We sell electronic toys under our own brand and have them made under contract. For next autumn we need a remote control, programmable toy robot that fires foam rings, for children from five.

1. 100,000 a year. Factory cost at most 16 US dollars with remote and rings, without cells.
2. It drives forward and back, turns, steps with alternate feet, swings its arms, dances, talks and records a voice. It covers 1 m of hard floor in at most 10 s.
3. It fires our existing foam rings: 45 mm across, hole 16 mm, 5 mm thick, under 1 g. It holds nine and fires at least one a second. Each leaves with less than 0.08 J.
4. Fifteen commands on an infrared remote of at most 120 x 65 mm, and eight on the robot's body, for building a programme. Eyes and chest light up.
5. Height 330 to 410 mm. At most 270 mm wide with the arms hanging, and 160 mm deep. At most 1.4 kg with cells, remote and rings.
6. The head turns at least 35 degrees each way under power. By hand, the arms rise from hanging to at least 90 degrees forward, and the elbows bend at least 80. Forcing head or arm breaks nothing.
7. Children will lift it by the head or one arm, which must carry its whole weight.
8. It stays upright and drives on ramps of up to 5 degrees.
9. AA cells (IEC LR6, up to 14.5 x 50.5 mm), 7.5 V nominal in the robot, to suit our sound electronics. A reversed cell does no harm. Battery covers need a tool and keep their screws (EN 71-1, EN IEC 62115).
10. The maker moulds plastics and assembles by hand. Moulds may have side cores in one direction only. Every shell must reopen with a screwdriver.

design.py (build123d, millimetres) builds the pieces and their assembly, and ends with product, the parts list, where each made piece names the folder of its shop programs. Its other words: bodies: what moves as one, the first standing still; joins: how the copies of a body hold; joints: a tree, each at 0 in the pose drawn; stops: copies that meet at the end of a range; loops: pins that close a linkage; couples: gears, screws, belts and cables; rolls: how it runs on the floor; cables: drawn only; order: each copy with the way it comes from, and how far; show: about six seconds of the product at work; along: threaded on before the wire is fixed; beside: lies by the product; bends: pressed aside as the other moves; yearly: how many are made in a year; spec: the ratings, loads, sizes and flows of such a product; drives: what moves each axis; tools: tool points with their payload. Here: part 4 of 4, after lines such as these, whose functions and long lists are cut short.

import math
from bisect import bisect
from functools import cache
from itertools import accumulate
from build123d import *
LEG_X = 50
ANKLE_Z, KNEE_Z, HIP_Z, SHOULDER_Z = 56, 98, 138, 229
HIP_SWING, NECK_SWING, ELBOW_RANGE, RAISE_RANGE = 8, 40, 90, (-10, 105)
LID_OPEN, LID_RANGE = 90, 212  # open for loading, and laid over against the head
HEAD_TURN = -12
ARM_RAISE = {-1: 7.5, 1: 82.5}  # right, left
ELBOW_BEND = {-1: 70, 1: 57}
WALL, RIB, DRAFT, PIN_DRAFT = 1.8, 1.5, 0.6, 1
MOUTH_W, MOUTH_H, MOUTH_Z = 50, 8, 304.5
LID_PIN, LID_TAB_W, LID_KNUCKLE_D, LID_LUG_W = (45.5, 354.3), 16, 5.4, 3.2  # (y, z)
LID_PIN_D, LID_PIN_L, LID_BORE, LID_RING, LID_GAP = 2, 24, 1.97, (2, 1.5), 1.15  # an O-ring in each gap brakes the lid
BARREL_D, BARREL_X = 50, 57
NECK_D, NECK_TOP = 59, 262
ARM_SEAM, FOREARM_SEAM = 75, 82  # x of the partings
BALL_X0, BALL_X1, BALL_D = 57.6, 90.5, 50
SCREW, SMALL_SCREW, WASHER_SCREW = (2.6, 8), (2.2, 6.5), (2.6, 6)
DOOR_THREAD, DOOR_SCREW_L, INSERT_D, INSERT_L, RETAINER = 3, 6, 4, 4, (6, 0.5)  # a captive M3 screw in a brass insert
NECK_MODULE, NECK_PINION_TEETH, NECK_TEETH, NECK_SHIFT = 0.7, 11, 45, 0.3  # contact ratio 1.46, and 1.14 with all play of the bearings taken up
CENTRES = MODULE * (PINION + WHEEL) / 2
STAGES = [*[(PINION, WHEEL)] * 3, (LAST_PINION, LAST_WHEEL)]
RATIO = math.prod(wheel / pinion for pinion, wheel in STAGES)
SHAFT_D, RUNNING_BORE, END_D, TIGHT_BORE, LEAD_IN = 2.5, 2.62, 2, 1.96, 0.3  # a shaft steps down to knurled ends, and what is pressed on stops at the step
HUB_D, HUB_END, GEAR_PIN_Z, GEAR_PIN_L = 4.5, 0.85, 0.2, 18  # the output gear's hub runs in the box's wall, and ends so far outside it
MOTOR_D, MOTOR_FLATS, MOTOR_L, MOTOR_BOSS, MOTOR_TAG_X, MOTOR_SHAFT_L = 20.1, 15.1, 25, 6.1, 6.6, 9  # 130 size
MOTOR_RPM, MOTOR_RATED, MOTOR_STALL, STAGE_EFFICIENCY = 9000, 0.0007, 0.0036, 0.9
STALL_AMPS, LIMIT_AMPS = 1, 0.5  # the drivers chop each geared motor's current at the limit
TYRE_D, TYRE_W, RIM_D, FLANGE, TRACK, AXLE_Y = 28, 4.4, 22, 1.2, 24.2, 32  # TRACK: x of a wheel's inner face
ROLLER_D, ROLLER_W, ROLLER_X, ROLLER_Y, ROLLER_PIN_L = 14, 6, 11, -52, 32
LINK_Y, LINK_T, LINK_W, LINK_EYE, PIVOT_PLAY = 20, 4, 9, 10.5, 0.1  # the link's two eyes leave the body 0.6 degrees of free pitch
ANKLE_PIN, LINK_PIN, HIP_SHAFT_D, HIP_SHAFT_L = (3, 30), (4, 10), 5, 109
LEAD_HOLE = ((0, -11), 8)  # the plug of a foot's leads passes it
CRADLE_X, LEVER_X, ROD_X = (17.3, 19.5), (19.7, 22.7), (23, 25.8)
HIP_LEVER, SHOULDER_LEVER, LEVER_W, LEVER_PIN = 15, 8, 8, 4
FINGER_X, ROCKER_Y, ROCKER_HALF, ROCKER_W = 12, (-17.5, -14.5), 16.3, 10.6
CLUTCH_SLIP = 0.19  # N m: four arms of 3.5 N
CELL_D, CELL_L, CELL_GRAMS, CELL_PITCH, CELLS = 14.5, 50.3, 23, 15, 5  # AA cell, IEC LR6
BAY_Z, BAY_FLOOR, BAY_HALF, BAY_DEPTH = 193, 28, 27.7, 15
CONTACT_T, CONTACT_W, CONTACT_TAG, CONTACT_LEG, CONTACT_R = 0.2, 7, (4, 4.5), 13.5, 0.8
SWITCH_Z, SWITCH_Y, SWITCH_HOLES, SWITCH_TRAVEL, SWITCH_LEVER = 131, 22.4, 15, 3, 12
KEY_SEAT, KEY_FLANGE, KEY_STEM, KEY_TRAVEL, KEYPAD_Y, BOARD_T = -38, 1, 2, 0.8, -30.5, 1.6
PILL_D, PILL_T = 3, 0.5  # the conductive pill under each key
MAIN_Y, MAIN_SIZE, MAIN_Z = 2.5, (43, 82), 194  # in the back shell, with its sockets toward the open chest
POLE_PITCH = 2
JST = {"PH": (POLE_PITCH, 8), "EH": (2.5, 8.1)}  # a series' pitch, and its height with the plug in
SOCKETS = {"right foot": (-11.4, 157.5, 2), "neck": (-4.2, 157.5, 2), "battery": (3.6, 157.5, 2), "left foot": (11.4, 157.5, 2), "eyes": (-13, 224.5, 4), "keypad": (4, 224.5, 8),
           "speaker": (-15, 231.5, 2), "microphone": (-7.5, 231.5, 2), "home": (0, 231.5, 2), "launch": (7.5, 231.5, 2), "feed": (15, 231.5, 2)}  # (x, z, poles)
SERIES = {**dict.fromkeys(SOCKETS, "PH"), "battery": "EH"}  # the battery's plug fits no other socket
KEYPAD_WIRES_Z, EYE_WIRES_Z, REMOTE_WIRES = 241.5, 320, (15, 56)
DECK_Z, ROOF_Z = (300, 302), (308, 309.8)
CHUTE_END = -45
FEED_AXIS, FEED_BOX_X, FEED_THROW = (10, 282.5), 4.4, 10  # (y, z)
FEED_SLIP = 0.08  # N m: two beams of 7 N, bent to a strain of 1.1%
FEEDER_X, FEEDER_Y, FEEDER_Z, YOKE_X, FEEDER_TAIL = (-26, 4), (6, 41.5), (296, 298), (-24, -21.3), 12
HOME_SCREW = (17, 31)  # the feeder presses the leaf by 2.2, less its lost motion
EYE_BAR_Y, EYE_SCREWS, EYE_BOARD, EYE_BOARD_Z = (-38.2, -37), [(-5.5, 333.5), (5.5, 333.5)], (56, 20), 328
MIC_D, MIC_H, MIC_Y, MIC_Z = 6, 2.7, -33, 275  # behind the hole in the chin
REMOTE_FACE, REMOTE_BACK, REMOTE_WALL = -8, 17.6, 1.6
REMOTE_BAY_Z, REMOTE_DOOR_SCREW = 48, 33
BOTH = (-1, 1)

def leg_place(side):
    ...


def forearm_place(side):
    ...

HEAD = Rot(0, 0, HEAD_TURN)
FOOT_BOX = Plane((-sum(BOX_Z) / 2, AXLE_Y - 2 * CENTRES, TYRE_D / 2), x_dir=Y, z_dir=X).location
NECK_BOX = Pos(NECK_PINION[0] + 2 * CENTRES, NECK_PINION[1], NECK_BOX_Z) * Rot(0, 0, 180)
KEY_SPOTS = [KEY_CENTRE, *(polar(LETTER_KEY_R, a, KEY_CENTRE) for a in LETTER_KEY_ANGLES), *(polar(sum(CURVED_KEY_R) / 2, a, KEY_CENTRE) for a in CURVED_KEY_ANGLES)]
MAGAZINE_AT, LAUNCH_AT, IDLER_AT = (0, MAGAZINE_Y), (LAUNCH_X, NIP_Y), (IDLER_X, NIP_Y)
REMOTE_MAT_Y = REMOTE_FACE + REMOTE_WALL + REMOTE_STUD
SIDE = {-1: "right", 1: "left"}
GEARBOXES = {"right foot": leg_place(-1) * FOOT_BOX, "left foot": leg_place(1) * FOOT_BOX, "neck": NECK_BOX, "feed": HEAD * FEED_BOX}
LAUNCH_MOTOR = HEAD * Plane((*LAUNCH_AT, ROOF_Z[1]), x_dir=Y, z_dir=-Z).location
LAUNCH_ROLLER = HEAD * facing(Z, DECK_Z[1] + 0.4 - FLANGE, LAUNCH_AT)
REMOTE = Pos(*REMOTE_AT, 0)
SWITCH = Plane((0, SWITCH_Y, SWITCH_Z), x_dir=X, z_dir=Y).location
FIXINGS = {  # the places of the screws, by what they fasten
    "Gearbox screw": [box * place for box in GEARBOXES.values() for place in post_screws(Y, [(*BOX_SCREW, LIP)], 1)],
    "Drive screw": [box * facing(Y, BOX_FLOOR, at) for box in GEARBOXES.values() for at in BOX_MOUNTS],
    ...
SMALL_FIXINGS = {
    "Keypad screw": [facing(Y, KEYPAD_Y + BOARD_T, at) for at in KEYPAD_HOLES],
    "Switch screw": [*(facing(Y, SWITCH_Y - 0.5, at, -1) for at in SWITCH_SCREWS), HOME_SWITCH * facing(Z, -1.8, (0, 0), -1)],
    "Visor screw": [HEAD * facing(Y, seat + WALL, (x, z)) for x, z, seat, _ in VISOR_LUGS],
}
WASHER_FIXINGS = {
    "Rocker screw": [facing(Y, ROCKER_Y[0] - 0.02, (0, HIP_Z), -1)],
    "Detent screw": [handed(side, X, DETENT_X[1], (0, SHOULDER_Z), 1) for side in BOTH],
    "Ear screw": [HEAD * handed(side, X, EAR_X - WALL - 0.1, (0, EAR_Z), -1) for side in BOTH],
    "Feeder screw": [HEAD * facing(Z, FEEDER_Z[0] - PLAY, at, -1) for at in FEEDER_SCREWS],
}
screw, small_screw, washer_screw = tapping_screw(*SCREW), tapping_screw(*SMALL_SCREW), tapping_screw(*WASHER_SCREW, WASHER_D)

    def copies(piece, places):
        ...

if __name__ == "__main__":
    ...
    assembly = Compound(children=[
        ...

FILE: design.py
        *copies(small_screw, SMALL_FIXINGS["Switch screw"]),  # Switch screw
        *copies(small_screw, SMALL_FIXINGS["Visor screw"]),  # Visor screw
        *copies(washer_screw, WASHER_FIXINGS["Rocker screw"]),  # Rocker screw
        *copies(washer_screw, WASHER_FIXINGS["Detent screw"]),  # Detent screw
        *copies(washer_screw, WASHER_FIXINGS["Ear screw"]),  # Ear screw
        *copies(washer_screw, WASHER_FIXINGS["Feeder screw"]),  # Feeder screw
    ])


# ---------------------------------------------------------------- the product
def xyz(place, *local):
    """Where a point of a piece at that place lies."""
    return [round(c, 3) for c in (place * Pos(*local)).position]


def heading(place, *local):
    """Where a direction of a piece at that place points."""
    return [round(c, 5) for c in (place * Pos(*local)).position - place.position]


def named(piece, *numbers):
    return [f"{piece}-{k}" for k in numbers]


def made(material, finish, *names, **more):
    return {name: {"folder": name.lower().replace(" ", "_"), "material": material, "finish": finish, **more} for name in names}


def hinge(name, on, at, axis, moves=None, **more):
    return {"name": name, "type": "hinge", "on": on, "moves": moves or name, "at": at, "axis": axis, **more}


def put(copies, direction=None, travel=0, **more):
    return {"put": [copies] if isinstance(copies, str) else copies, **({"from": list(direction), "travel": travel} if direction else {}), **more}


def screw_in(kind, *numbers):
    places = {**FIXINGS, **SMALL_FIXINGS, **WASHER_FIXINGS}[kind]
    return [put(f"{kind}-{k}", heading(places[k - 1], 0, 0, 1), 12) for k in numbers or range(1, len(places) + 1)]


WHITE, BLACK, BLUE, ORANGE, GREY, NATURAL = "white plastic", "#1c1c1e plastic", "#1150b4 plastic", "#f5a018 plastic", "#343538 plastic", "#ece8dc plastic"
CLEAR_BLUE = "#1150b4 translucent plastic"
MOTOR = {"bought": "small brushed DC motor 130, 6 V, 12500 rpm", "material": "steel"}  # ordered with a knurled shaft, which is drawn smooth
LEAF_SWITCH = {"bought": "leaf switch, normally open, closes after 0.7 mm, 16 V 0.5 A"}
SLIDE_SWITCH = {"bought": f"panel slide switch, SPDT, holes {SWITCH_HOLES} apart, lever {SWITCH_LEVER}, {SWITCH_TRAVEL} mm travel, 3 A"}
LIMB_SHELLS = ("thigh front", "thigh back", "upper arm inner", "upper arm outer", "elbow knuckle", "forearm inner", "forearm outer")
PIECES = {
    **made("ABS", WHITE, "Torso back", "Torso front", "Battery door", "Sole", "Foot cover", "Shin front", "Shin back", "Head front", "Head back", "Ear cap", "Remote back", "Remote front", "Remote door"),
    **made("ABS", WHITE, *(f"{hand} {shell}" for hand in ("Right", "Left") for shell in LIMB_SHELLS)),
    **made("ABS", GREY, *(f"{hand} fist {half}" for hand in ("Right", "Left") for half in ("palm", "back")), "Remote ring"),
    **made("ABS", BLACK, "Belt", "Instep band", "Hip pad A", "Hip pad B", "Gearbox base", "Gearbox lid", "Hip frame", "Idler", "Deck", "Magazine", "Motor clamp"),
    **made("ABS", BLUE, "Crown lid"),
    **made("PC", CLEAR_BLUE, "Ear ring"),
    **made("PC", CLEAR_BLUE, "Chest arc", set=True),
    **made("ABS", ORANGE, "Centre key", "Letter key", "Curved key"),
    **made("PC", "#26272a plastic", "Visor"),  # smoked: it passes infrared
    **made("PC", "#1b9ad2 plastic", "Eye lenses"),
    **made("acetal (POM)", NATURAL, "Pinion", "Cluster gear", "Long cluster", "Output gear", "Neck pinion", "Neck gear", "Neck journal", "Toe roller", "Hip crank", "Rocker", "Arm rod", "Shoulder shaft", "Feeder", "Feed hub", "Feed crank", "Leg link"),
    **made("acetal (POM)", NATURAL, "Shoulder detent", flexible=True),
    **made("acetal (POM)", BLACK, "Wheel"),
    **made("TPU", "black rubber", "Tyre"),
    **made("foam", "black rubber", "Cable grommet"),
    **made("silicone", "#d8d8d4 rubber", "Key mat"),
    **made("silicone", "#f5a018 rubber", "Remote keys"),
    **made("cold-heading steel C10C", "nickel", "Wheel axle", "Output shaft", "Roller pin"),
    **made("bolt steel 23MnB4", "nickel", "Hip shaft"),  # hardened: it overhangs its seats
    **made("stainless spring steel 301", "nickel", "End contact", "Bridge contact", "Return contact", flexible=True, set=True),
    **made("stainless spring steel 301", "nickel", "Plus contact", set=True),
    **made("FR4", "green", "Main board", "Keypad board", "Eye board", "Remote board"),
    **{f"{name} disc": {"folder": "disc", "material": "foam", "finish": f"{colour} plastic"} for name, colour in (("Red", "#e8434f"), ("Yellow", "#f7cf3c"), ("Green", "#3fa596"))},  # closed-cell EVA
    "Motor": {**MOTOR, "finish": "zinc steel", "grams": 16.6},
    "Motor shaft": {**MOTOR, "finish": "steel", "grams": 0.27},
    "Motor capacitor": {"bought": "axial ceramic capacitor 100 nF 50 V", "material": "tinned copper", "finish": "#c98a2b plastic", "grams": 0.1},
    "Power switch": {**SLIDE_SWITCH, "material": "steel", "finish": "zinc steel", "grams": 0.9},
    "Switch slider": {**SLIDE_SWITCH, "material": "PA6", "finish": "black plastic", "grams": 0.1},
    "Home switch": {**LEAF_SWITCH, "material": "PA6", "finish": "black plastic", "grams": 0.5},
    "Home leaf": {**LEAF_SWITCH, "material": "phosphor bronze", "finish": "brass", "grams": 0.1, "flexible": True},
    "Speaker": {"bought": "mylar speaker 40 x 5.5, 8 ohm 1 W", "material": "steel", "finish": "zinc steel", "grams": 10.9},
    "Microphone": {"bought": "electret microphone 6027, -42 dB", "material": "aluminium", "finish": "aluminium", "grams": 0.2},
    "Carbon pill": {"bought": f"conductive carbon pill for keypads, {PILL_D} x {PILL_T}, under 100 ohm", "material": "silicone", "finish": "black rubber", "grams": 0.004},
    "Cell": {"bought": "CELL AA", "material": "steel", "grams": CELL_GRAMS},
    "Door screw": {"bought": f"ISO7045 M{DOOR_THREAD}x{DOOR_SCREW_L}"},
    "Door insert": {"bought": f"INSERT M{DOOR_THREAD}x{INSERT_L}"},
    "Door washer": {"bought": "push-on retaining washer for M3, nylon, 6 x 0.5", "material": "PA6", "finish": "white plastic", "grams": 0.01},
    "Lid ring": {"bought": "ORING {}x{}".format(*LID_RING)},
    "Gear pin": {"bought": f"ISO2338 {SHAFT_D}x{GEAR_PIN_L}"},
    "Lid pin": {"bought": f"ISO8740 {LID_PIN_D}x{LID_PIN_L} grooved pin", "material": "steel", "finish": "steel", "grams": 0.6},
    "Ankle pin": {"bought": "ISO2338 {}x{}".format(*ANKLE_PIN)},
    "Link pin": {"bought": "ISO2338 {}x{}".format(*LINK_PIN)},
    **dict.fromkeys(("Elbow washer", "Rocker washer"), {"bought": "wave spring washer 6.4 x 12 x 0.15, free height 0.9, 30 N at 0.6", "material": "spring steel", "finish": "blackened steel", "grams": 0.1}),
    **{name: {"bought": "TAPPING {}x{}".format(*SCREW)} for name in FIXINGS},
    **{name: {"bought": "TAPPING {}x{}".format(*SMALL_SCREW)} for name in SMALL_FIXINGS},
    **{name: {"bought": "washer-head tapping screw {} x {}".format(*WASHER_SCREW), "material": "steel", "finish": "zinc steel", "grams": 0.7,
              "threads": [{"male": True, "d": WASHER_SCREW[0], "pitch": -1.17, "from": [0, 0, 0], "to": [0, 0, -WASHER_SCREW[1]]}]} for name in WASHER_FIXINGS},
}

bodies, joints, joins, couples, loops, stops, bends, order = {"torso": ["Torso back-1"]}, [], [], [], [], [], [], []
LEFT, RIGHT, FORWARD, BEHIND, ABOVE, BELOW = (1, 0, 0), (-1, 0, 0), (0, -1, 0), (0, 1, 0), (0, 0, 1), (0, 0, -1)

bodies["head"] = [*(f"{piece}-1" for piece in ("Head back", "Head front", "Visor", "Eye lenses", "Eye board", "Speaker", "Microphone", "Deck", "Magazine", "Motor clamp", "Home switch", "Home leaf", "Neck journal", "Neck gear", "Cable grommet")), "Motor-5", "Motor capacitor-5", "Switch screw-3",
                  *(copy for piece in ("Ear ring", "Ear cap", "Ear screw", "Deck screw", "Clamp screw", "Eye screw", "Feeder screw", "Lid ring") for copy in named(piece, 1, 2)),
                  *named("Visor screw", 1, 2, 3), *named("Head screw", 1, 2, 3, 4), *named("Magazine screw", 1, 2, 3, 4)]
STACK = ["Yellow disc-1", "Green disc-1", "Red disc-2", "Yellow disc-2", "Green disc-2"]
bodies.update({"lid": ["Crown lid-1", "Lid pin-1"], "shot": ["Red disc-1"], "stack": STACK, "launch roller": ["Motor shaft-5", "Wheel-5", "Tyre-5"], "idler": ["Idler-1"], "feeder": ["Feeder-1"], "rocker": ["Rocker-1"], "power": ["Switch slider-1"]})
joints += [hinge("neck", "torso", [0, 0, NECK_TOP], ABOVE, "head", range=[-NECK_SWING - HEAD_TURN, NECK_SWING - HEAD_TURN]),
           hinge("lid", "head", xyz(HEAD, 0, *LID_PIN), heading(HEAD, *RIGHT), range=[0, LID_RANGE], holds_by=["Lid ring-1", "Crown lid-1"]),
           hinge("launch roller", "head", xyz(LAUNCH_ROLLER, 0, 0, 0), ABOVE),
           hinge("idler", "head", xyz(HEAD, *IDLER_AT, DECK_Z[1]), ABOVE),
           {"name": "feeder", "type": "slide", "on": "head", "moves": "feeder", "at": xyz(HEAD, 0, FEED_AXIS[0], FEEDER_Z[0]), "axis": heading(HEAD, *FORWARD)},
           {"name": "shot", "type": "slide", "on": "head", "moves": "shot", "at": xyz(HEAD, *MAGAZINE_AT, MOUTH_Z), "axis": heading(HEAD, *FORWARD), "range": [0, 160], "loose": True},  # beyond the mouth a disc flies free
           {"name": "stack", "type": "slide", "on": "head", "moves": "stack", "at": xyz(HEAD, *MAGAZINE_AT, ROOF_Z[1]), "axis": ABOVE, "range": [0, 130], "loose": True, "after": {"lid": LID_OPEN}},  # the discs drop in one by one
           hinge("rocker", "torso", [0, ROCKER_Y[0], HIP_Z], BEHIND),
           {"name": "power", "type": "slide", "on": "torso", "moves": "power", "at": xyz(SWITCH, 0, 0, 0), "axis": RIGHT, "range": [0, SWITCH_TRAVEL], "holds_by": ["Switch slider-1", "Power switch-1"]}]
loops += [{"between": ["feeder", "feed crank"], "type": "slot", "at": xyz(HEAD, sum(YOKE_X) / 2, FEED_AXIS[0] + FEED_THROW, FEED_AXIS[1]), "axis": heading(HEAD, *LEFT), "along": ABOVE}]
stops += [{"joint": "lid", "at": at, "between": ["Crown lid-1", "Head back-1"]} for at in (0, LID_RANGE)]
joins += [["Wheel-5", "Motor shaft-5", "press"], ["Tyre-5", "Wheel-5", "press"], ["Neck gear-1", "Neck journal-1", "snap"], ["Speaker-1", "Head back-1", "glue"], ["Microphone-1", "Head front-1", "glue"], ["Lid pin-1", "Crown lid-1", "press"], ["Cable grommet-1", "Neck journal-1", "press"],
          ["Chest arc-1", "Torso front-1", "stake"], ["Belt-1", "Torso front-1", "glue"], ["Remote ring-1", "Remote front-1", "glue"], ["Neck pinion-1", "Output shaft-1", "press"], ["Feed hub-1", "Output shaft-2", "press"],
          *([f"Motor capacitor-{k}", f"Motor-{k}", "solder"] for k in range(1, 6)), *([f"Door washer-{k}", f"Door screw-{k}", "press"] for k in range(1, 5))]
CONTACTS = {"Torso back-1": ["End contact-1", "Plus contact-1", *named("Bridge contact", 1, 2), *named("Return contact", 1, 2)], "Remote back-1": ["End contact-2", "Plus contact-2", "Bridge contact-3"]}
PILLS = {"Key mat-1": named("Carbon pill", *range(1, 9)), "Remote keys-1": named("Carbon pill", *range(9, 24))}
joins += [[mat, pill, "overmould"] for mat, pills in PILLS.items() for pill in pills]
joins += [[copy, shell, "stake"] for shell, contacts in CONTACTS.items() for copy in contacts]
joins += [[f"Door insert-{k}", "Torso back-1" if k < 3 else "Remote back-1", "press"] for k in range(1, 5)]  # pressed in hot
joins += [[upper, lower, "rests"] for pile in (STACK, ["Red disc-3", "Yellow disc-3", "Green disc-3"]) for lower, upper in zip(pile, pile[1:])]
bends += [["Home leaf-1", "Feeder-1"]]

# The chest keys
KEYS = ["Centre key-1", *named("Letter key", 1, 2, 3), *named("Curved key", 1, 2, 3, 4)]
for k, (copy, spot) in enumerate(zip(KEYS, KEY_SPOTS), 1):
    bodies[f"key {k}"] = [copy]
    joints += [{"name": f"key {k}", "type": "slide", "on": "torso", "moves": f"key {k}", "at": [spot[0], KEY_SEAT, spot[1]], "axis": BEHIND, "range": [0, KEY_TRAVEL], "holds_by": ["Key mat-1", copy]}]
    bends += [["Key mat-1", copy]]

# Legs and arms
HIP_PADS = {"front": ["Hip pad B-1", "Hip pad A-2"], "back": ["Hip pad A-1", "Hip pad B-2"]}  # by the thigh's shell: right, left
for k, side in enumerate(BOTH, 1):
    hand, Hand, x, pair = SIDE[side], SIDE[side].title(), side * LEG_X, (2 * k - 1, 2 * k)
    four = range(4 * k - 3, 4 * k + 1)
    bodies.update({
        f"{hand} leg": [f"{Hand} thigh front-1", f"{Hand} thigh back-1", *(f"{piece}-{k}" for piece in ("Shin front", "Shin back", "Hip crank", "Hip pad A", "Hip pad B")), *named("Thigh screw", *pair), *named("Shin screw", *four)],
        f"{hand} foot": [*(f"{piece}-{k}" for piece in ("Sole", "Foot cover", "Instep band", "Ankle pin", "Link pin")), *named("Sole screw", *four)],
        f"{hand} link": [f"Leg link-{k}"], f"{hand} rod": [f"Arm rod-{k}"],
        f"{hand} toe rollers": [f"Roller pin-{k}", *named("Toe roller", *pair)],
        f"{hand} shoulder": [f"{piece}-{k}" for piece in ("Shoulder shaft", "Shoulder detent", "Detent screw")],
        f"{hand} upper arm": [f"{Hand} upper arm inner-1", f"{Hand} upper arm outer-1", f"{Hand} elbow knuckle-1", *named("Upper arm screw", *pair)],
        f"{hand} forearm": [*(f"{Hand} {shell}-1" for shell in ("forearm inner", "forearm outer", "fist palm", "fist back")), *named("Forearm screw", *pair), f"Fist screw-{k}", f"Elbow washer-{k}"]})
    joints += [hinge(f"{hand} hip", "torso", [x, 0, HIP_Z], LEFT, f"{hand} leg", **({"range": [-HIP_SWING, HIP_SWING], "holds_by": ["Rocker washer-1", "Rocker-1"]} if side < 0 else {})),
               hinge(f"{hand} ankle", f"{hand} leg", [x, 0, ANKLE_Z], LEFT, f"{hand} foot"),
               hinge(f"{hand} link", "torso", [x, LINK_Y, HIP_Z], LEFT),
               hinge(f"{hand} toe rollers", f"{hand} foot", [x, ROLLER_Y, ROLLER_D / 2], LEFT),
               hinge(f"{hand} rod", f"{hand} leg", [side * sum(ROD_X) / 2, -HIP_LEVER, HIP_Z], LEFT),
               hinge(f"{hand} shoulder swing", "torso", [side * BARREL_X, 0, SHOULDER_Z], LEFT, f"{hand} shoulder"),
               hinge(f"{hand} shoulder pose", f"{hand} shoulder", [side * BALL_X0, 0, SHOULDER_Z], RIGHT, f"{hand} upper arm", range=[end - ARM_RAISE[side] for end in RAISE_RANGE],
                     holds_by=[f"Shoulder detent-{k}", f"{Hand} upper arm inner-1"]),
               hinge(f"{hand} elbow", f"{hand} upper arm", xyz(forearm_place(side), side * FOREARM_SEAM, 0, 0), heading(forearm_place(side), *RIGHT), f"{hand} forearm", range=[-ELBOW_BEND[side], ELBOW_RANGE - ELBOW_BEND[side]],
                     holds_by=[f"Elbow washer-{k}", f"{Hand} elbow knuckle-1"])]
    loops += [{"between": [f"{hand} link", f"{hand} foot"], "at": [x, LINK_Y, ANKLE_Z], "axis": LEFT},
              {"between": [f"{hand} rod", f"{hand} shoulder"], "at": [side * sum(ROD_X) / 2, SHOULDER_LEVER, SHOULDER_Z], "axis": LEFT},
              {"between": ["rocker", f"{hand} leg"], "type": "slot", "at": [side * FINGER_X, sum(ROCKER_Y) / 2, HIP_Z], "axis": BEHIND, "along": [-side * sum(ROCKER_Y) / 2, FINGER_X, 0]}]
    stops += [{"joint": "right hip", "at": side * HIP_SWING, "between": ["Hip crank-1", "Torso front-1"]}]
    stops += [{"joint": f"{hand} shoulder pose", "at": end - ARM_RAISE[side], "between": [f"{Hand} upper arm inner-1", "Torso back-1"]} for end in RAISE_RANGE]
    bends += [[f"Shoulder detent-{k}", f"{Hand} upper arm inner-1"]]
    joins += [[f"Instep band-{k}", f"Foot cover-{k}", "glue"], *([pads[k - 1], f"{Hand} thigh {part}-1", "glue"] for part, pads in HIP_PADS.items()), [f"Ankle pin-{k}", f"Foot cover-{k}", "press"], [f"Link pin-{k}", f"Foot cover-{k}", "press"],
              *(join for n in pair for join in ([f"Wheel-{n}", f"Wheel axle-{k}", "press"], [f"Tyre-{n}", f"Wheel-{n}", "press"], [f"Toe roller-{n}", f"Roller pin-{k}", "press"]))]

# The four gearboxes: (what carries it, its output's name, its shaft, what sits on that)
OUTPUTS = [("right foot", "right wheels", "Wheel axle-1", [*named("Wheel", 1, 2), *named("Tyre", 1, 2)]), ("left foot", "left wheels", "Wheel axle-2", [*named("Wheel", 3, 4), *named("Tyre", 3, 4)]),
           ("torso", "neck pinion", "Output shaft-1", ["Neck pinion-1"]), ("head", "feed crank", "Output shaft-2", ["Feed hub-1", "Feed crank-1"])]
couples += [{"follows": "neck pinion", "drive": "neck", "ratio": -NECK_TEETH / NECK_PINION_TEETH, "between": ["Neck pinion-1", "Neck gear-1"]}]
for k, ((name, box), (carrier, output, shaft, load)) in enumerate(zip(GEARBOXES.items(), OUTPUTS), 1):
    gears = [f"Pinion-{k}", *named("Cluster gear", 2 * k - 1, 2 * k), f"Long cluster-{k}", f"Output gear-{k}"]
    stages = [f"{name} rotor", *(f"{name} gear {n}" for n in (1, 2, 3)), output]
    along, back, up = heading(box, 0, 0, 1), heading(box, 0, 0, -1), heading(box, 0, 1, 0)
    bodies[carrier] += [*(f"{piece}-{k}" for piece in ("Gearbox base", "Gearbox lid", "Gearbox screw", "Motor", "Motor capacitor", "Gear pin")), *named("Drive screw", 2 * k - 1, 2 * k)]
    bodies.update({stage: [gear, *more] for stage, gear, more in zip(stages, gears, ([f"Motor shaft-{k}"], [], [], [], [shaft, *load]))})
    joints += [hinge(stage, carrier, xyz(box, CENTRES * n, 0, 0), along) for stage, n in zip(stages, (0, 1, 2, 1, 2))]
    couples += [{"follows": stages[n], "drive": stages[n + 1], "ratio": -STAGES[n][1] / STAGES[n][0], "between": gears[n:n + 2]} for n in (3, 2, 1, 0)]
    joins += [[gears[0], f"Motor shaft-{k}", "press"], [gears[4], shaft, "press"]]
    outside = [step for n, end in ((2 * k - 1, RIGHT), (2 * k, LEFT)) for step in (put(f"Wheel-{n}", end, 12), put(f"Tyre-{n}", end, 8))] if k < 3 else [put(copy, along, 12) for copy in load[::-1]]
    order += [{"group": f"{name} motor", "steps": [put([f"Motor-{k}", f"Motor shaft-{k}"]), put(f"Motor capacitor-{k}", back, 5), put(gears[0], along, 12)]},
              {"group": f"{name} pin", "steps": [put(f"Gear pin-{k}"), put(gears[1], along, 18), put(gears[3], along, 12)]},
              {"group": f"{name} shaft", "steps": [put(shaft), put(gears[2], along, 24), put(gears[4], along, 18)]},
              {"group": f"{name} drive", "steps": [put(f"Gearbox base-{k}"), *(put(f"@{name} {part}", up, 25) for part in ("motor", "pin", "shaft")), put(f"Gearbox lid-{k}", up, 25), *screw_in("Gearbox screw", k), *outside]}]

# The order of assembly. Each foot hangs on the hip shaft by its link, in full view, and all leads are plugged in before the chest and the legs' shells go on
leg_shells = []
for k, side in enumerate(BOTH, 1):
    hand, Hand, out, inward, pair, four = SIDE[side], SIDE[side].title(), (side, 0, 0), (-side, 0, 0), (2 * k - 1, 2 * k), range(4 * k - 3, 4 * k + 1)
    elbow_out, elbow_in = (heading(forearm_place(side), *way) for way in (out, inward))
    leg_shells += [put(f"@{hand} thigh back", BEHIND, 45), put(f"@{hand} thigh front", path=[[0, -40, 0], [-side * 60, -40, 0]]), *screw_in("Thigh screw", *pair),
                   put(f"Shin back-{k}", BEHIND, 60), put(f"Shin front-{k}", FORWARD, 60), *screw_in("Shin screw", *four)]
    order += [
        *({"group": f"{hand} thigh {part}", "steps": [put(f"{Hand} thigh {part}-1"), put(pads[k - 1], out, 10)]} for part, pads in HIP_PADS.items()),
        {"group": f"{hand} rollers", "steps": [put(f"Roller pin-{k}"), put(f"Toe roller-{pair[0]}", RIGHT, 10), put(f"Toe roller-{pair[1]}", LEFT, 10)]},
        {"group": f"{hand} shoe", "steps": [put(f"Foot cover-{k}"), put(f"Instep band-{k}", ABOVE, 40), put(f"Ankle pin-{k}", LEFT, 28), put(f"Leg link-{k}", ABOVE, 12), put(f"Link pin-{k}", LEFT, 12)]},
        {"group": f"{hand} foot", "steps": [put(f"Sole-{k}"), put(f"@{hand} foot drive", ABOVE, 25), *screw_in("Drive screw", *pair), put(f"@{hand} rollers", ABOVE, 15), put(f"@{hand} shoe", ABOVE, 35), *screw_in("Sole screw", *four)]},
        {"group": f"{hand} fist", "steps": [put(f"{Hand} fist back-1"), put(f"{Hand} fist palm-1", elbow_in, 10), *screw_in("Fist screw", k)]},
        {"group": f"{hand} arm", "steps": [put(f"{Hand} upper arm inner-1"), put(f"Shoulder shaft-{k}", inward, 10), put(f"Shoulder detent-{k}", out, 20), *screw_in("Detent screw", k), put(f"{Hand} elbow knuckle-1", out, 15),
                                           put(f"{Hand} upper arm outer-1", out, 15), *screw_in("Upper arm screw", *pair),
                                           put(f"{Hand} forearm inner-1", elbow_in, 25), put(f"@{hand} fist", elbow_out, 35), put(f"Elbow washer-{k}", elbow_out, 5), put(f"{Hand} forearm outer-1", elbow_out, 25), *screw_in("Forearm screw", *pair)]},
        {"group": f"{hand} ear", "steps": [put(f"Ear ring-{k}"), put(f"Ear cap-{k}", heading(HEAD, *out), 20), *screw_in("Ear screw", k)]}]
AHEAD, ASTERN = heading(HEAD, *FORWARD), heading(HEAD, *BEHIND)
order += [
    *({"group": name, "steps": [put(mat), put(pills, BEHIND, 4)]} for name, (mat, pills) in zip(("key mat", "remote keys"), PILLS.items())),
    {"group": "roller", "steps": [put("Wheel-5"), put("Tyre-5", ABOVE, 8)]},
    {"group": "launch motor", "steps": [put(["Motor-5", "Motor shaft-5"]), put("Motor capacitor-5", ABOVE, 5)]},
    {"group": "thrower", "steps": [put("Magazine-1"), put("@launch motor", ABOVE, 40), put("Motor clamp-1", ABOVE, 8), *screw_in("Clamp screw"), put("@roller", BELOW, 10)]},
    {"group": "launcher", "steps": [put("Deck-1"), put("Feeder-1", BELOW, 15), *screw_in("Feeder screw"), put(["Home switch-1", "Home leaf-1"], BELOW, 8), *screw_in("Switch screw", 3), put("@feed drive", BELOW, 30), *screw_in("Drive screw", 7, 8),
                                    put("Idler-1", ABOVE, 10), put("@thrower", ABOVE, 12), *screw_in("Magazine screw")]},
    {"group": "visor", "steps": [put("Visor-1"), put("Eye lenses-1", ASTERN, 25), put("Eye board-1", ASTERN, 20), *screw_in("Eye screw")]},
    {"group": "face", "steps": [put("Head front-1"), put("Microphone-1", ASTERN, 35), put("@visor", AHEAD, 30), *screw_in("Visor screw")]},
    {"group": "neck", "steps": [put("Neck journal-1"), put("Neck gear-1", BELOW, 8)]},
    {"group": "head", "steps": [put("Head back-1"), put("Speaker-1", AHEAD, 50), put("@launcher", AHEAD, 50), *screw_in("Deck screw"), put("@neck", AHEAD, 25), put("@right ear", AHEAD, 20), put("@left ear", AHEAD, 20), put("@face", AHEAD, 55), *screw_in("Head screw"), put("Cable grommet-1", BELOW, 20),
                                *(put(f"{colour} disc-{n}", ABOVE, 70) for n in (1, 2) for colour in ("Red", "Yellow", "Green")), put("Crown lid-1", ABOVE, 20), put(named("Lid ring", 1, 2), ABOVE, 10), put("Lid pin-1", heading(HEAD, *LEFT), 28)]},
    {"group": "chest", "steps": [put("Torso front-1"), put("Chest arc-1", FORWARD, 20), put("Belt-1", FORWARD, 40), put(KEYS, BEHIND, 50), put("@key mat", BEHIND, 40), put("Keypad board-1", BEHIND, 40), *screw_in("Keypad screw")]},
    *({"group": f"{name} door", "steps": [put(f"{name.title()} door-1"), put(named("Door screw", *pair), BEHIND, 8), put(named("Door washer", *pair), FORWARD, 6)]} for name, pair in (("battery", (1, 2)), ("remote", (3, 4)))),
    {"group": "remote back", "steps": [put("Remote back-1"), put(named("Door insert", 3, 4), BEHIND, 8), put(CONTACTS["Remote back-1"], BEHIND, 22)]},
    {"group": "remote", "steps": [put("Remote front-1"), put("Remote ring-1", FORWARD, 5), put("@remote keys", BEHIND, 15), put("Remote board-1", BEHIND, 15), put("@remote back", BEHIND, 15), *screw_in("Remote screw"),
                                  put(named("Cell", 6, 7), BEHIND, 18), put("@remote door", BEHIND, 8)]},
    put("Torso back-1"), put(named("Door insert", 1, 2), BEHIND, 8), put(CONTACTS["Torso back-1"], BEHIND, 22), put(["Power switch-1", "Switch slider-1"], FORWARD, 40), *screw_in("Switch screw", 1, 2),
    put("@neck drive", FORWARD, 45), *screw_in("Drive screw", 5, 6), put("Hip shaft-1", FORWARD, 40), put("Hip frame-1", FORWARD, 40), *screw_in("Frame screw"), put("Main board-1", FORWARD, 30), *screw_in("Board screw"),
    put(named("Hip crank", 1, 2), FORWARD, 25), put("@right foot", RIGHT, 12), put("@left foot", LEFT, 12), put("Rocker washer-1", FORWARD, 10), put("Rocker-1", FORWARD, 10), *screw_in("Rocker screw"),
    *(put(f"Arm rod-{k}", path=[[side * 4.5, 0, 0], [0, -40, 0]]) for k, side in enumerate(BOTH, 1)),
    *(put(f"@{SIDE[side]} arm", path=[[side * 3.6, 0, 0], [0, -40, 0]]) for side in BOTH),
    put("@head", path=[[0.3, -2.5, 0], [0, -40, 0]]), put("@chest", FORWARD, 60), *screw_in("Torso screw"), *leg_shells, put(named("Cell", 1, 2, 3, 4, 5), BEHIND, 18), put("@battery door", BEHIND, 8),
    put("@remote", ABOVE, 20), *(put(f"{colour} disc-3", ABOVE, 10) for colour in ("Red", "Yellow", "Green"))]


def drive(joint, motor, ratio, stages, slips_at=math.inf, amps=LIMIT_AMPS):
    rated, peak = (round(min(torque * ratio * STAGE_EFFICIENCY ** stages, slips_at), 4) for torque in (MOTOR_RATED, MOTOR_STALL * amps / STALL_AMPS))
    return {"joint": joint, "by": [f"Motor-{motor}", f"Motor shaft-{motor}"], "rated": rated, "peak": peak, "speed": round(6 * MOTOR_RPM / ratio)}


def loom(d, colours, *way):
    """Wires side by side. way: (body, its place, a point there, the step from one wire to the next)."""
    wires = []
    for k, colour in enumerate(colours):
        points = [(place * Pos(Vector(at) + Vector(step) * (k - (len(colours) - 1) / 2))).position for _, place, at, step in way]
        runs = [(b - a).normalized() / math.sqrt((b - a).length) for a, b in zip(points, points[1:])]
        ways = [(a + b).normalized() for a, b in zip([runs[0], *runs], [*runs, runs[-1]])]
        wires += [{"d": d, "finish": f"{colour} rubber", "through": [[body, [round(c, 2) for c in p], [round(c, 3) for c in w]] for (body, *_), p, w in zip(way, points, ways)]}]
    return wires


def on(body, place, *spots):
    return [(body, place, spot[:3], spot[3:] or (0, 0, 0)) for spot in spots]


def in_torso(*spots):
    return on("torso", Location(), *spots)


def in_head(*spots):
    return on("head", HEAD, *spots)


def plug(socket, first=0, wires=0):
    """From these poles of a socket on the main board, out through its plug."""
    x, z, poles = SOCKETS[socket]
    pitch, height = JST[SERIES[socket]]
    x += pitch * (first + ((wires or poles) - poles) / 2)
    return in_torso(*((x, MAIN_Y - BOARD_T - out, z, pitch, 0, 0) for out in (0, height - 1.5)))

def up_the_neck(socket, reach, x, y, *step):
    """From the main board, in a loop that reaches so far forward, through the journal at that place in its bore."""
    start, (across, z, _) = plug(socket), SOCKETS[socket]
    turn = [a / 2 + b for a, b in zip(step, (0.8, 0, 0))]
    return [*start, *in_torso((0.9 * across, -reach, z + 3.5, POLE_PITCH, 0, 0), ((across + x) / 2, 1 - reach, 239.5, *turn), (x, y - 1.5, 245, *step)), *in_head((x, y, 253, *step), (x, y, 263, *step))]


# Supply: 5 AA cells, 7.5 V, through the slide switch, which is the stop and cuts everything, a 2 A resettable fuse and a MOSFET against reversed cells: VBAT, 2 A.
#   +3V3, 0.8 A, from VBAT by an AP63203 step-down converter: controller, flash, amplifier and microphone; the eye board makes its own. The remote: 2 AA cells, 3 V, 0.1 A, with its own fuse and MOSFET.
# Pulse width holds the motors to 6 V, and ramps the feet up and down. Each motor would stall at 1 A; the four bridges limit it to 0.5 A, and the controller reads their shunts.
#   It cuts a blocked motor within a second, and feels the stops of neck and hips, from which it finds their middles. The feet are driven in turn, and that swings the legs and arms.
# Right foot and neck: DRV8848 U4. Left foot and feeder: DRV8848 U5. A pair of 26 AWG to each.
# Launch motor: MOSFET Q1 with a diode and a 0.5 A resettable fuse; a pair through the neck. Speaker: PAM8302A; a pair through the neck.
# Home switch, microphone and eye board (two LEDs, infrared receiver): controller inputs and Q2; eight 28 AWG through the neck. Each part in the head has its own plug, which passes the journal.
# Keypad (2 x 4 keys, five LEDs): controller and Q3; a ribbon of eight, whose loop lets the chest lie beside the robot. There are no brakes, encoders or fans.
POWER_WIRE, SIGNAL_WIRE, PAIR = 1.2, 0.9, ("red", "black")
TAG_X, TAG_Y, POLE_Z, SWITCH_TAG_Y = BAY_HALF - 2.5, BAY_FLOOR - RIB - CONTACT_T, (CELLS - 1) * CELL_PITCH / 2, SWITCH_Y - 7.2
MOTOR_TAGS, UNDER_FEED = (0, 0, -MOTOR_L - 2.4, 2 * MOTOR_TAG_X, 0, 0), 270.1
cables = [
    *loom(POWER_WIRE, ["red"], *in_torso((TAG_X, TAG_Y, BAY_Z + POLE_Z), (TAG_X + 1.5, 21.5, 219.5), (28, 18.5, 208), (26, 19, 178), (23, 19.5, 160), (11, 16, 151), (3.5, SWITCH_TAG_Y - 1, 142), (3, SWITCH_TAG_Y, SWITCH_Z))),
    *loom(POWER_WIRE, ["red"], *in_torso((0, SWITCH_TAG_Y, SWITCH_Z), (0, SWITCH_TAG_Y - 1, 143), (1, 9, 149.5), (2.5, -2, 149.5), (2.4, -9, 150.5), (2.4, -10.5, 155.5)), *plug("battery", 0, 1)[::-1]),
    *loom(POWER_WIRE, ["black"], *in_torso((-TAG_X, TAG_Y, BAY_Z - POLE_Z), (-24.5, 20.5, 160), (-17, 16, 154.5), (-3, 9, 152), (4, 2, 151), (4.8, -9, 150.5), (4.8, -10.5, 155.5)), *plug("battery", 1, 1)[::-1]),
    *loom(POWER_WIRE, PAIR, *plug("neck"), *in_torso(*((SOCKETS["neck"][0], y, z, POLE_PITCH, 0, 0) for y, z in ((-10.5, 155.5), (-9, 150.5), (2, 149.5), (12, 152), (16, 164))), (5, 16, 181, 5, 0, 0), (8, 16, 193, 8, 0, 0)), *on("torso", NECK_BOX, (*MOTOR_TAGS[:3], -2 * MOTOR_TAG_X, 0, 0))),
    *loom(SIGNAL_WIRE, ["grey"] * 8, *plug("keypad"), *in_torso(*((x, y, z, POLE_PITCH, 0, 0) for x, y, z in (
        (4, -10.5, 221), (3.5, -12, 205), (2.5, -12, 178), (2, -17, 172), (1.5, -22, 178), (0.5, -22, 210), (0, -22, 236), (0, -24.5, KEYPAD_WIRES_Z - 0.5), (0, KEYPAD_Y + BOARD_T, KEYPAD_WIRES_Z))))),
    *loom(POWER_WIRE, PAIR, *up_the_neck("launch", 10, 3.5, 2, 0, -1.3, 0), *in_head(
        (4.6, 2.3, 267.8, 0, -1.3, 0), (10, 3, UNDER_FEED, 0, -1.3, 0), (27, 5, UNDER_FEED, 0, -1.3, 0), (34, 6, 273.3, 0, -1.3, 0), (35.5, 6, 288, 0, -1.3, 0), (42, 6, 298, 0, -1.3, 0), (43, 7, 311, 0, -1.3, 0), (37, 9.5, 324, 0.5, -1.2, 0),
        (29, 5.5, 334, -1.3, -0.5, 0), (27, -5, 338, -2, -9, 0), (30.5, -11, 337.8, -0.5, -12.5, 0)), *on("head", LAUNCH_MOTOR, (*MOTOR_TAGS[:3], -2 * MOTOR_TAG_X, 0, 0))),
    *loom(POWER_WIRE, PAIR, *up_the_neck("feed", 11, 3.5, -2, 0, -1.3, 0), *in_head(
        (4.6, -2.4, 267.8, 0, -1.3, 0), (10, -4, UNDER_FEED, 0, -1.5, 0), (27, -10, UNDER_FEED, 0, -10, 0), (32.4, -11, 272.2, 0, -13, 0), (33.3, -11, 277, 0, -13.2, 0)), *on("head", GEARBOXES["feed"], (*MOTOR_TAGS[:3], -2 * MOTOR_TAG_X, 0, 0))),
    *loom(SIGNAL_WIRE, ["yellow"] * 2, *up_the_neck("speaker", 10, -2.6, 3, -1, 0, 0), *in_head(
        (-2.6, 4.1, 267.8, -1, 0, 0), (-2.8, 9.5, UNDER_FEED, -1, 0, 0), (-4, 22, 270.3, -1, 0, 0), (-12, 32, 275.5, -0.8, -0.8, 0), (-26, 37.5, 286, -0.5, -1, 0), (-31, 40.5, 300, -0.5, -1, 0), (-25, 39, 315, -1, 0, 0.5), (-12, 39.5, 328, 0, 0, 2), (-1, 41.5, 330.5, 0, 0, 4))),
    *loom(SIGNAL_WIRE, ["green"] * 2, *up_the_neck("home", 10, 1.5, 3.8, -1, 0, 0), *in_head(
        (1.6, 4.9, 267.8, -1, 0, 0), (2.2, 10, UNDER_FEED, -1, 0, 0), (5, 22, 270.3, -1, 0, 0), (14, 31.5, 275.5, -0.8, 0.8, 0), (22, 38.5, 286, 0, 1, 0), (23, HOME_SCREW[1] + 8.75, 296, 0, 1, 0))),
    *loom(SIGNAL_WIRE, PAIR, *up_the_neck("microphone", 11, 1, -4, -1, 0, 0), *in_head(
        (1, -5.1, 267.8, -1, 0, 0), (1, -10.5, UNDER_FEED, -1, 0, 0), (0.5, -21, 270.5, -1.5, 0, 0), (0, -26.5, 273.3, -2, 0, 0), (0, MIC_Y + MIC_H, MIC_Z - 0.5, -2, 0, 0))),
    *loom(SIGNAL_WIRE, ["blue"] * 4, *up_the_neck("eyes", 14, -3, -1.8, -0.5, 0.85, 0), *in_head(
        (-4, -2.4, 267.8, -0.5, 0.85, 0), (-9, -5.5, UNDER_FEED, -0.5, 0.85, 0), (-24, -17, 271, -0.5, 0.85, 0), (-33, -22, 282, 0, 1, 0), (-42, -24, 297, 0, 1, 0), (-42.5, -24, 309, 0, 1, 0), (-35, -24, 318, 0, 1, 0), (-16, -23.5, EYE_WIRES_Z, 0, 1, 0),
        (-3.5, -25.5, EYE_WIRES_Z, 1.2, 1, 0), (0, -31.5, EYE_WIRES_Z, POLE_PITCH, 0.2, 0), (0, EYE_BAR_Y[1] + BOARD_T, EYE_WIRES_Z, POLE_PITCH, 0, 0))),
]
for side, colour in zip(BOTH, PAIR[::-1]):
    hand, leg, beside = SIDE[side], leg_place(side), (0, 1.3, 0)
    cables += loom(POWER_WIRE, PAIR, *on(f"{hand} foot", leg * FOOT_BOX, MOTOR_TAGS), *on(f"{hand} foot", leg, (-23.4, 10.5, 22.5, 0, 12, 0), (-19.5, 6, 30, 0, 6, 0), (-8, -5.5, 33, 0.5, 1.3, 0), (-1, -10.5, 39, *beside), (*LEAD_HOLE[0], 47, *beside)),
                   *on(f"{hand} leg", leg, (0, -13, 62, *beside), (0, -9, 87, *beside), (0, -4, 113, *beside), (side * 2.5, -0.5, 129, *beside), (side, 0, 135.3, *beside), (-side * 5, 0, 137.5, *beside), (-side * 22, 0, 137, *beside)),
                   *in_torso((side * 12.5, 0, 137.2, *beside), (side * 8, 0, 139.3, *beside), (side * 7, -2, 145, *beside), (side * 10, -9, 149.5, 1.3, 0.7, 0), (side * 11.4, -10.5, 155.5, POLE_PITCH, 0, 0)), *plug(f"{hand} foot")[::-1])
    cables += loom(SIGNAL_WIRE, [colour], *on("torso", REMOTE, *((side * x, y, z) for x, y, z in (
        (CELL_PITCH / 2, REMOTE_BACK - BAY_DEPTH - RIB - CONTACT_T - SIGNAL_WIRE / 2, REMOTE_BAY_Z + TAG_X), (13, -0.2, 74), (17.5, -0.8, 69.5), (17, -1.5, 62), (REMOTE_WIRES[0], REMOTE_MAT_Y + 1 + BOARD_T + SIGNAL_WIRE / 2, REMOTE_WIRES[1])))))


def stride(right, left, hip, neck):
    """One foot rolls while the other stands, and that swings the hips. right, left: how far each has come, in half strides."""
    half = 2 * (HIP_Z - ANKLE_Z) * math.sin(math.radians(HIP_SWING))
    wheels = {f"{hand} wheels": round(math.degrees(steps * half / (TYRE_D / 2)), 1) for hand, steps in (("right", right), ("left", left))}
    return {"move": {"roll": round(half * (right + left) / 2, 1), **wheels, "right hip": hip, "neck": neck}, "seconds": 0.6}


product = {
    "name": "Disc-firing remote control toy robot",
    "yearly": 100000,
    "pieces": PIECES,
    "bodies": bodies,
    "joins": joins,
    "joints": joints,
    "stops": stops,
    "loops": loops,
    "couples": couples,
    "bends": bends,
    "rolls": {"along": FORWARD, "wheels": [["right wheels", "Tyre-1"], ["left wheels", "Tyre-3"], ["right toe rollers", "Toe roller-1"], ["left toe rollers", "Toe roller-3"]]},
    "drives": [drive("right wheels", 1, RATIO, 4), drive("left wheels", 2, RATIO, 4), drive("neck", 3, RATIO * NECK_TEETH / NECK_PINION_TEETH, 5, CLUTCH_SLIP), drive("feed crank", 4, RATIO, 4, FEED_SLIP),
               drive("launch roller", 5, 1, 0, amps=STALL_AMPS)],
    "tools": [{"on": "Deck-1", "at": xyz(HEAD, 0, CHUTE_END, MOUTH_Z), "payload_kg": 0.007}],  # nine discs
    "cables": cables,
    "order": order,
    "beside": ["Remote back-1", "Remote front-1", "Red disc-3", "Yellow disc-3", "Green disc-3"],
    "show": [stride(1, 0, -HIP_SWING, 25), stride(1, 2, HIP_SWING, 50), stride(3, 2, -HIP_SWING, 30), stride(3, 3, 0, 12),
             {"light": True, "move": {"launch roller": 1800, "feed crank": 180, "shot": 26}, "seconds": 0.8, "steady": True}, {"move": {"launch roller": 3600, "feed crank": 360, "shot": 160}, "seconds": 0.6, "steady": True},
             {"move": {"right shoulder pose": 75, "left shoulder pose": -60, "right elbow": -40, "left elbow": 30, "neck": -25}, "seconds": 1.2}, {"move": {"lid": LID_OPEN, "neck": 0}, "seconds": 1}],
    "spec": {"size": [None, None, 368], "grams": 950 + (CELLS + 2) * CELL_GRAMS, "volts": 7.5,
             "work": [{"drive": "feed crank", "by": "motor", "out": "feeder", "travel": 2 * FEED_THROW, "newtons": 2, "rated": round(1000 * MOTOR_RATED * RATIO * STAGE_EFFICIENCY ** 4)}],
             "loads": [{"joint": "neck", "newton_metres": CLUTCH_SLIP}]},
}
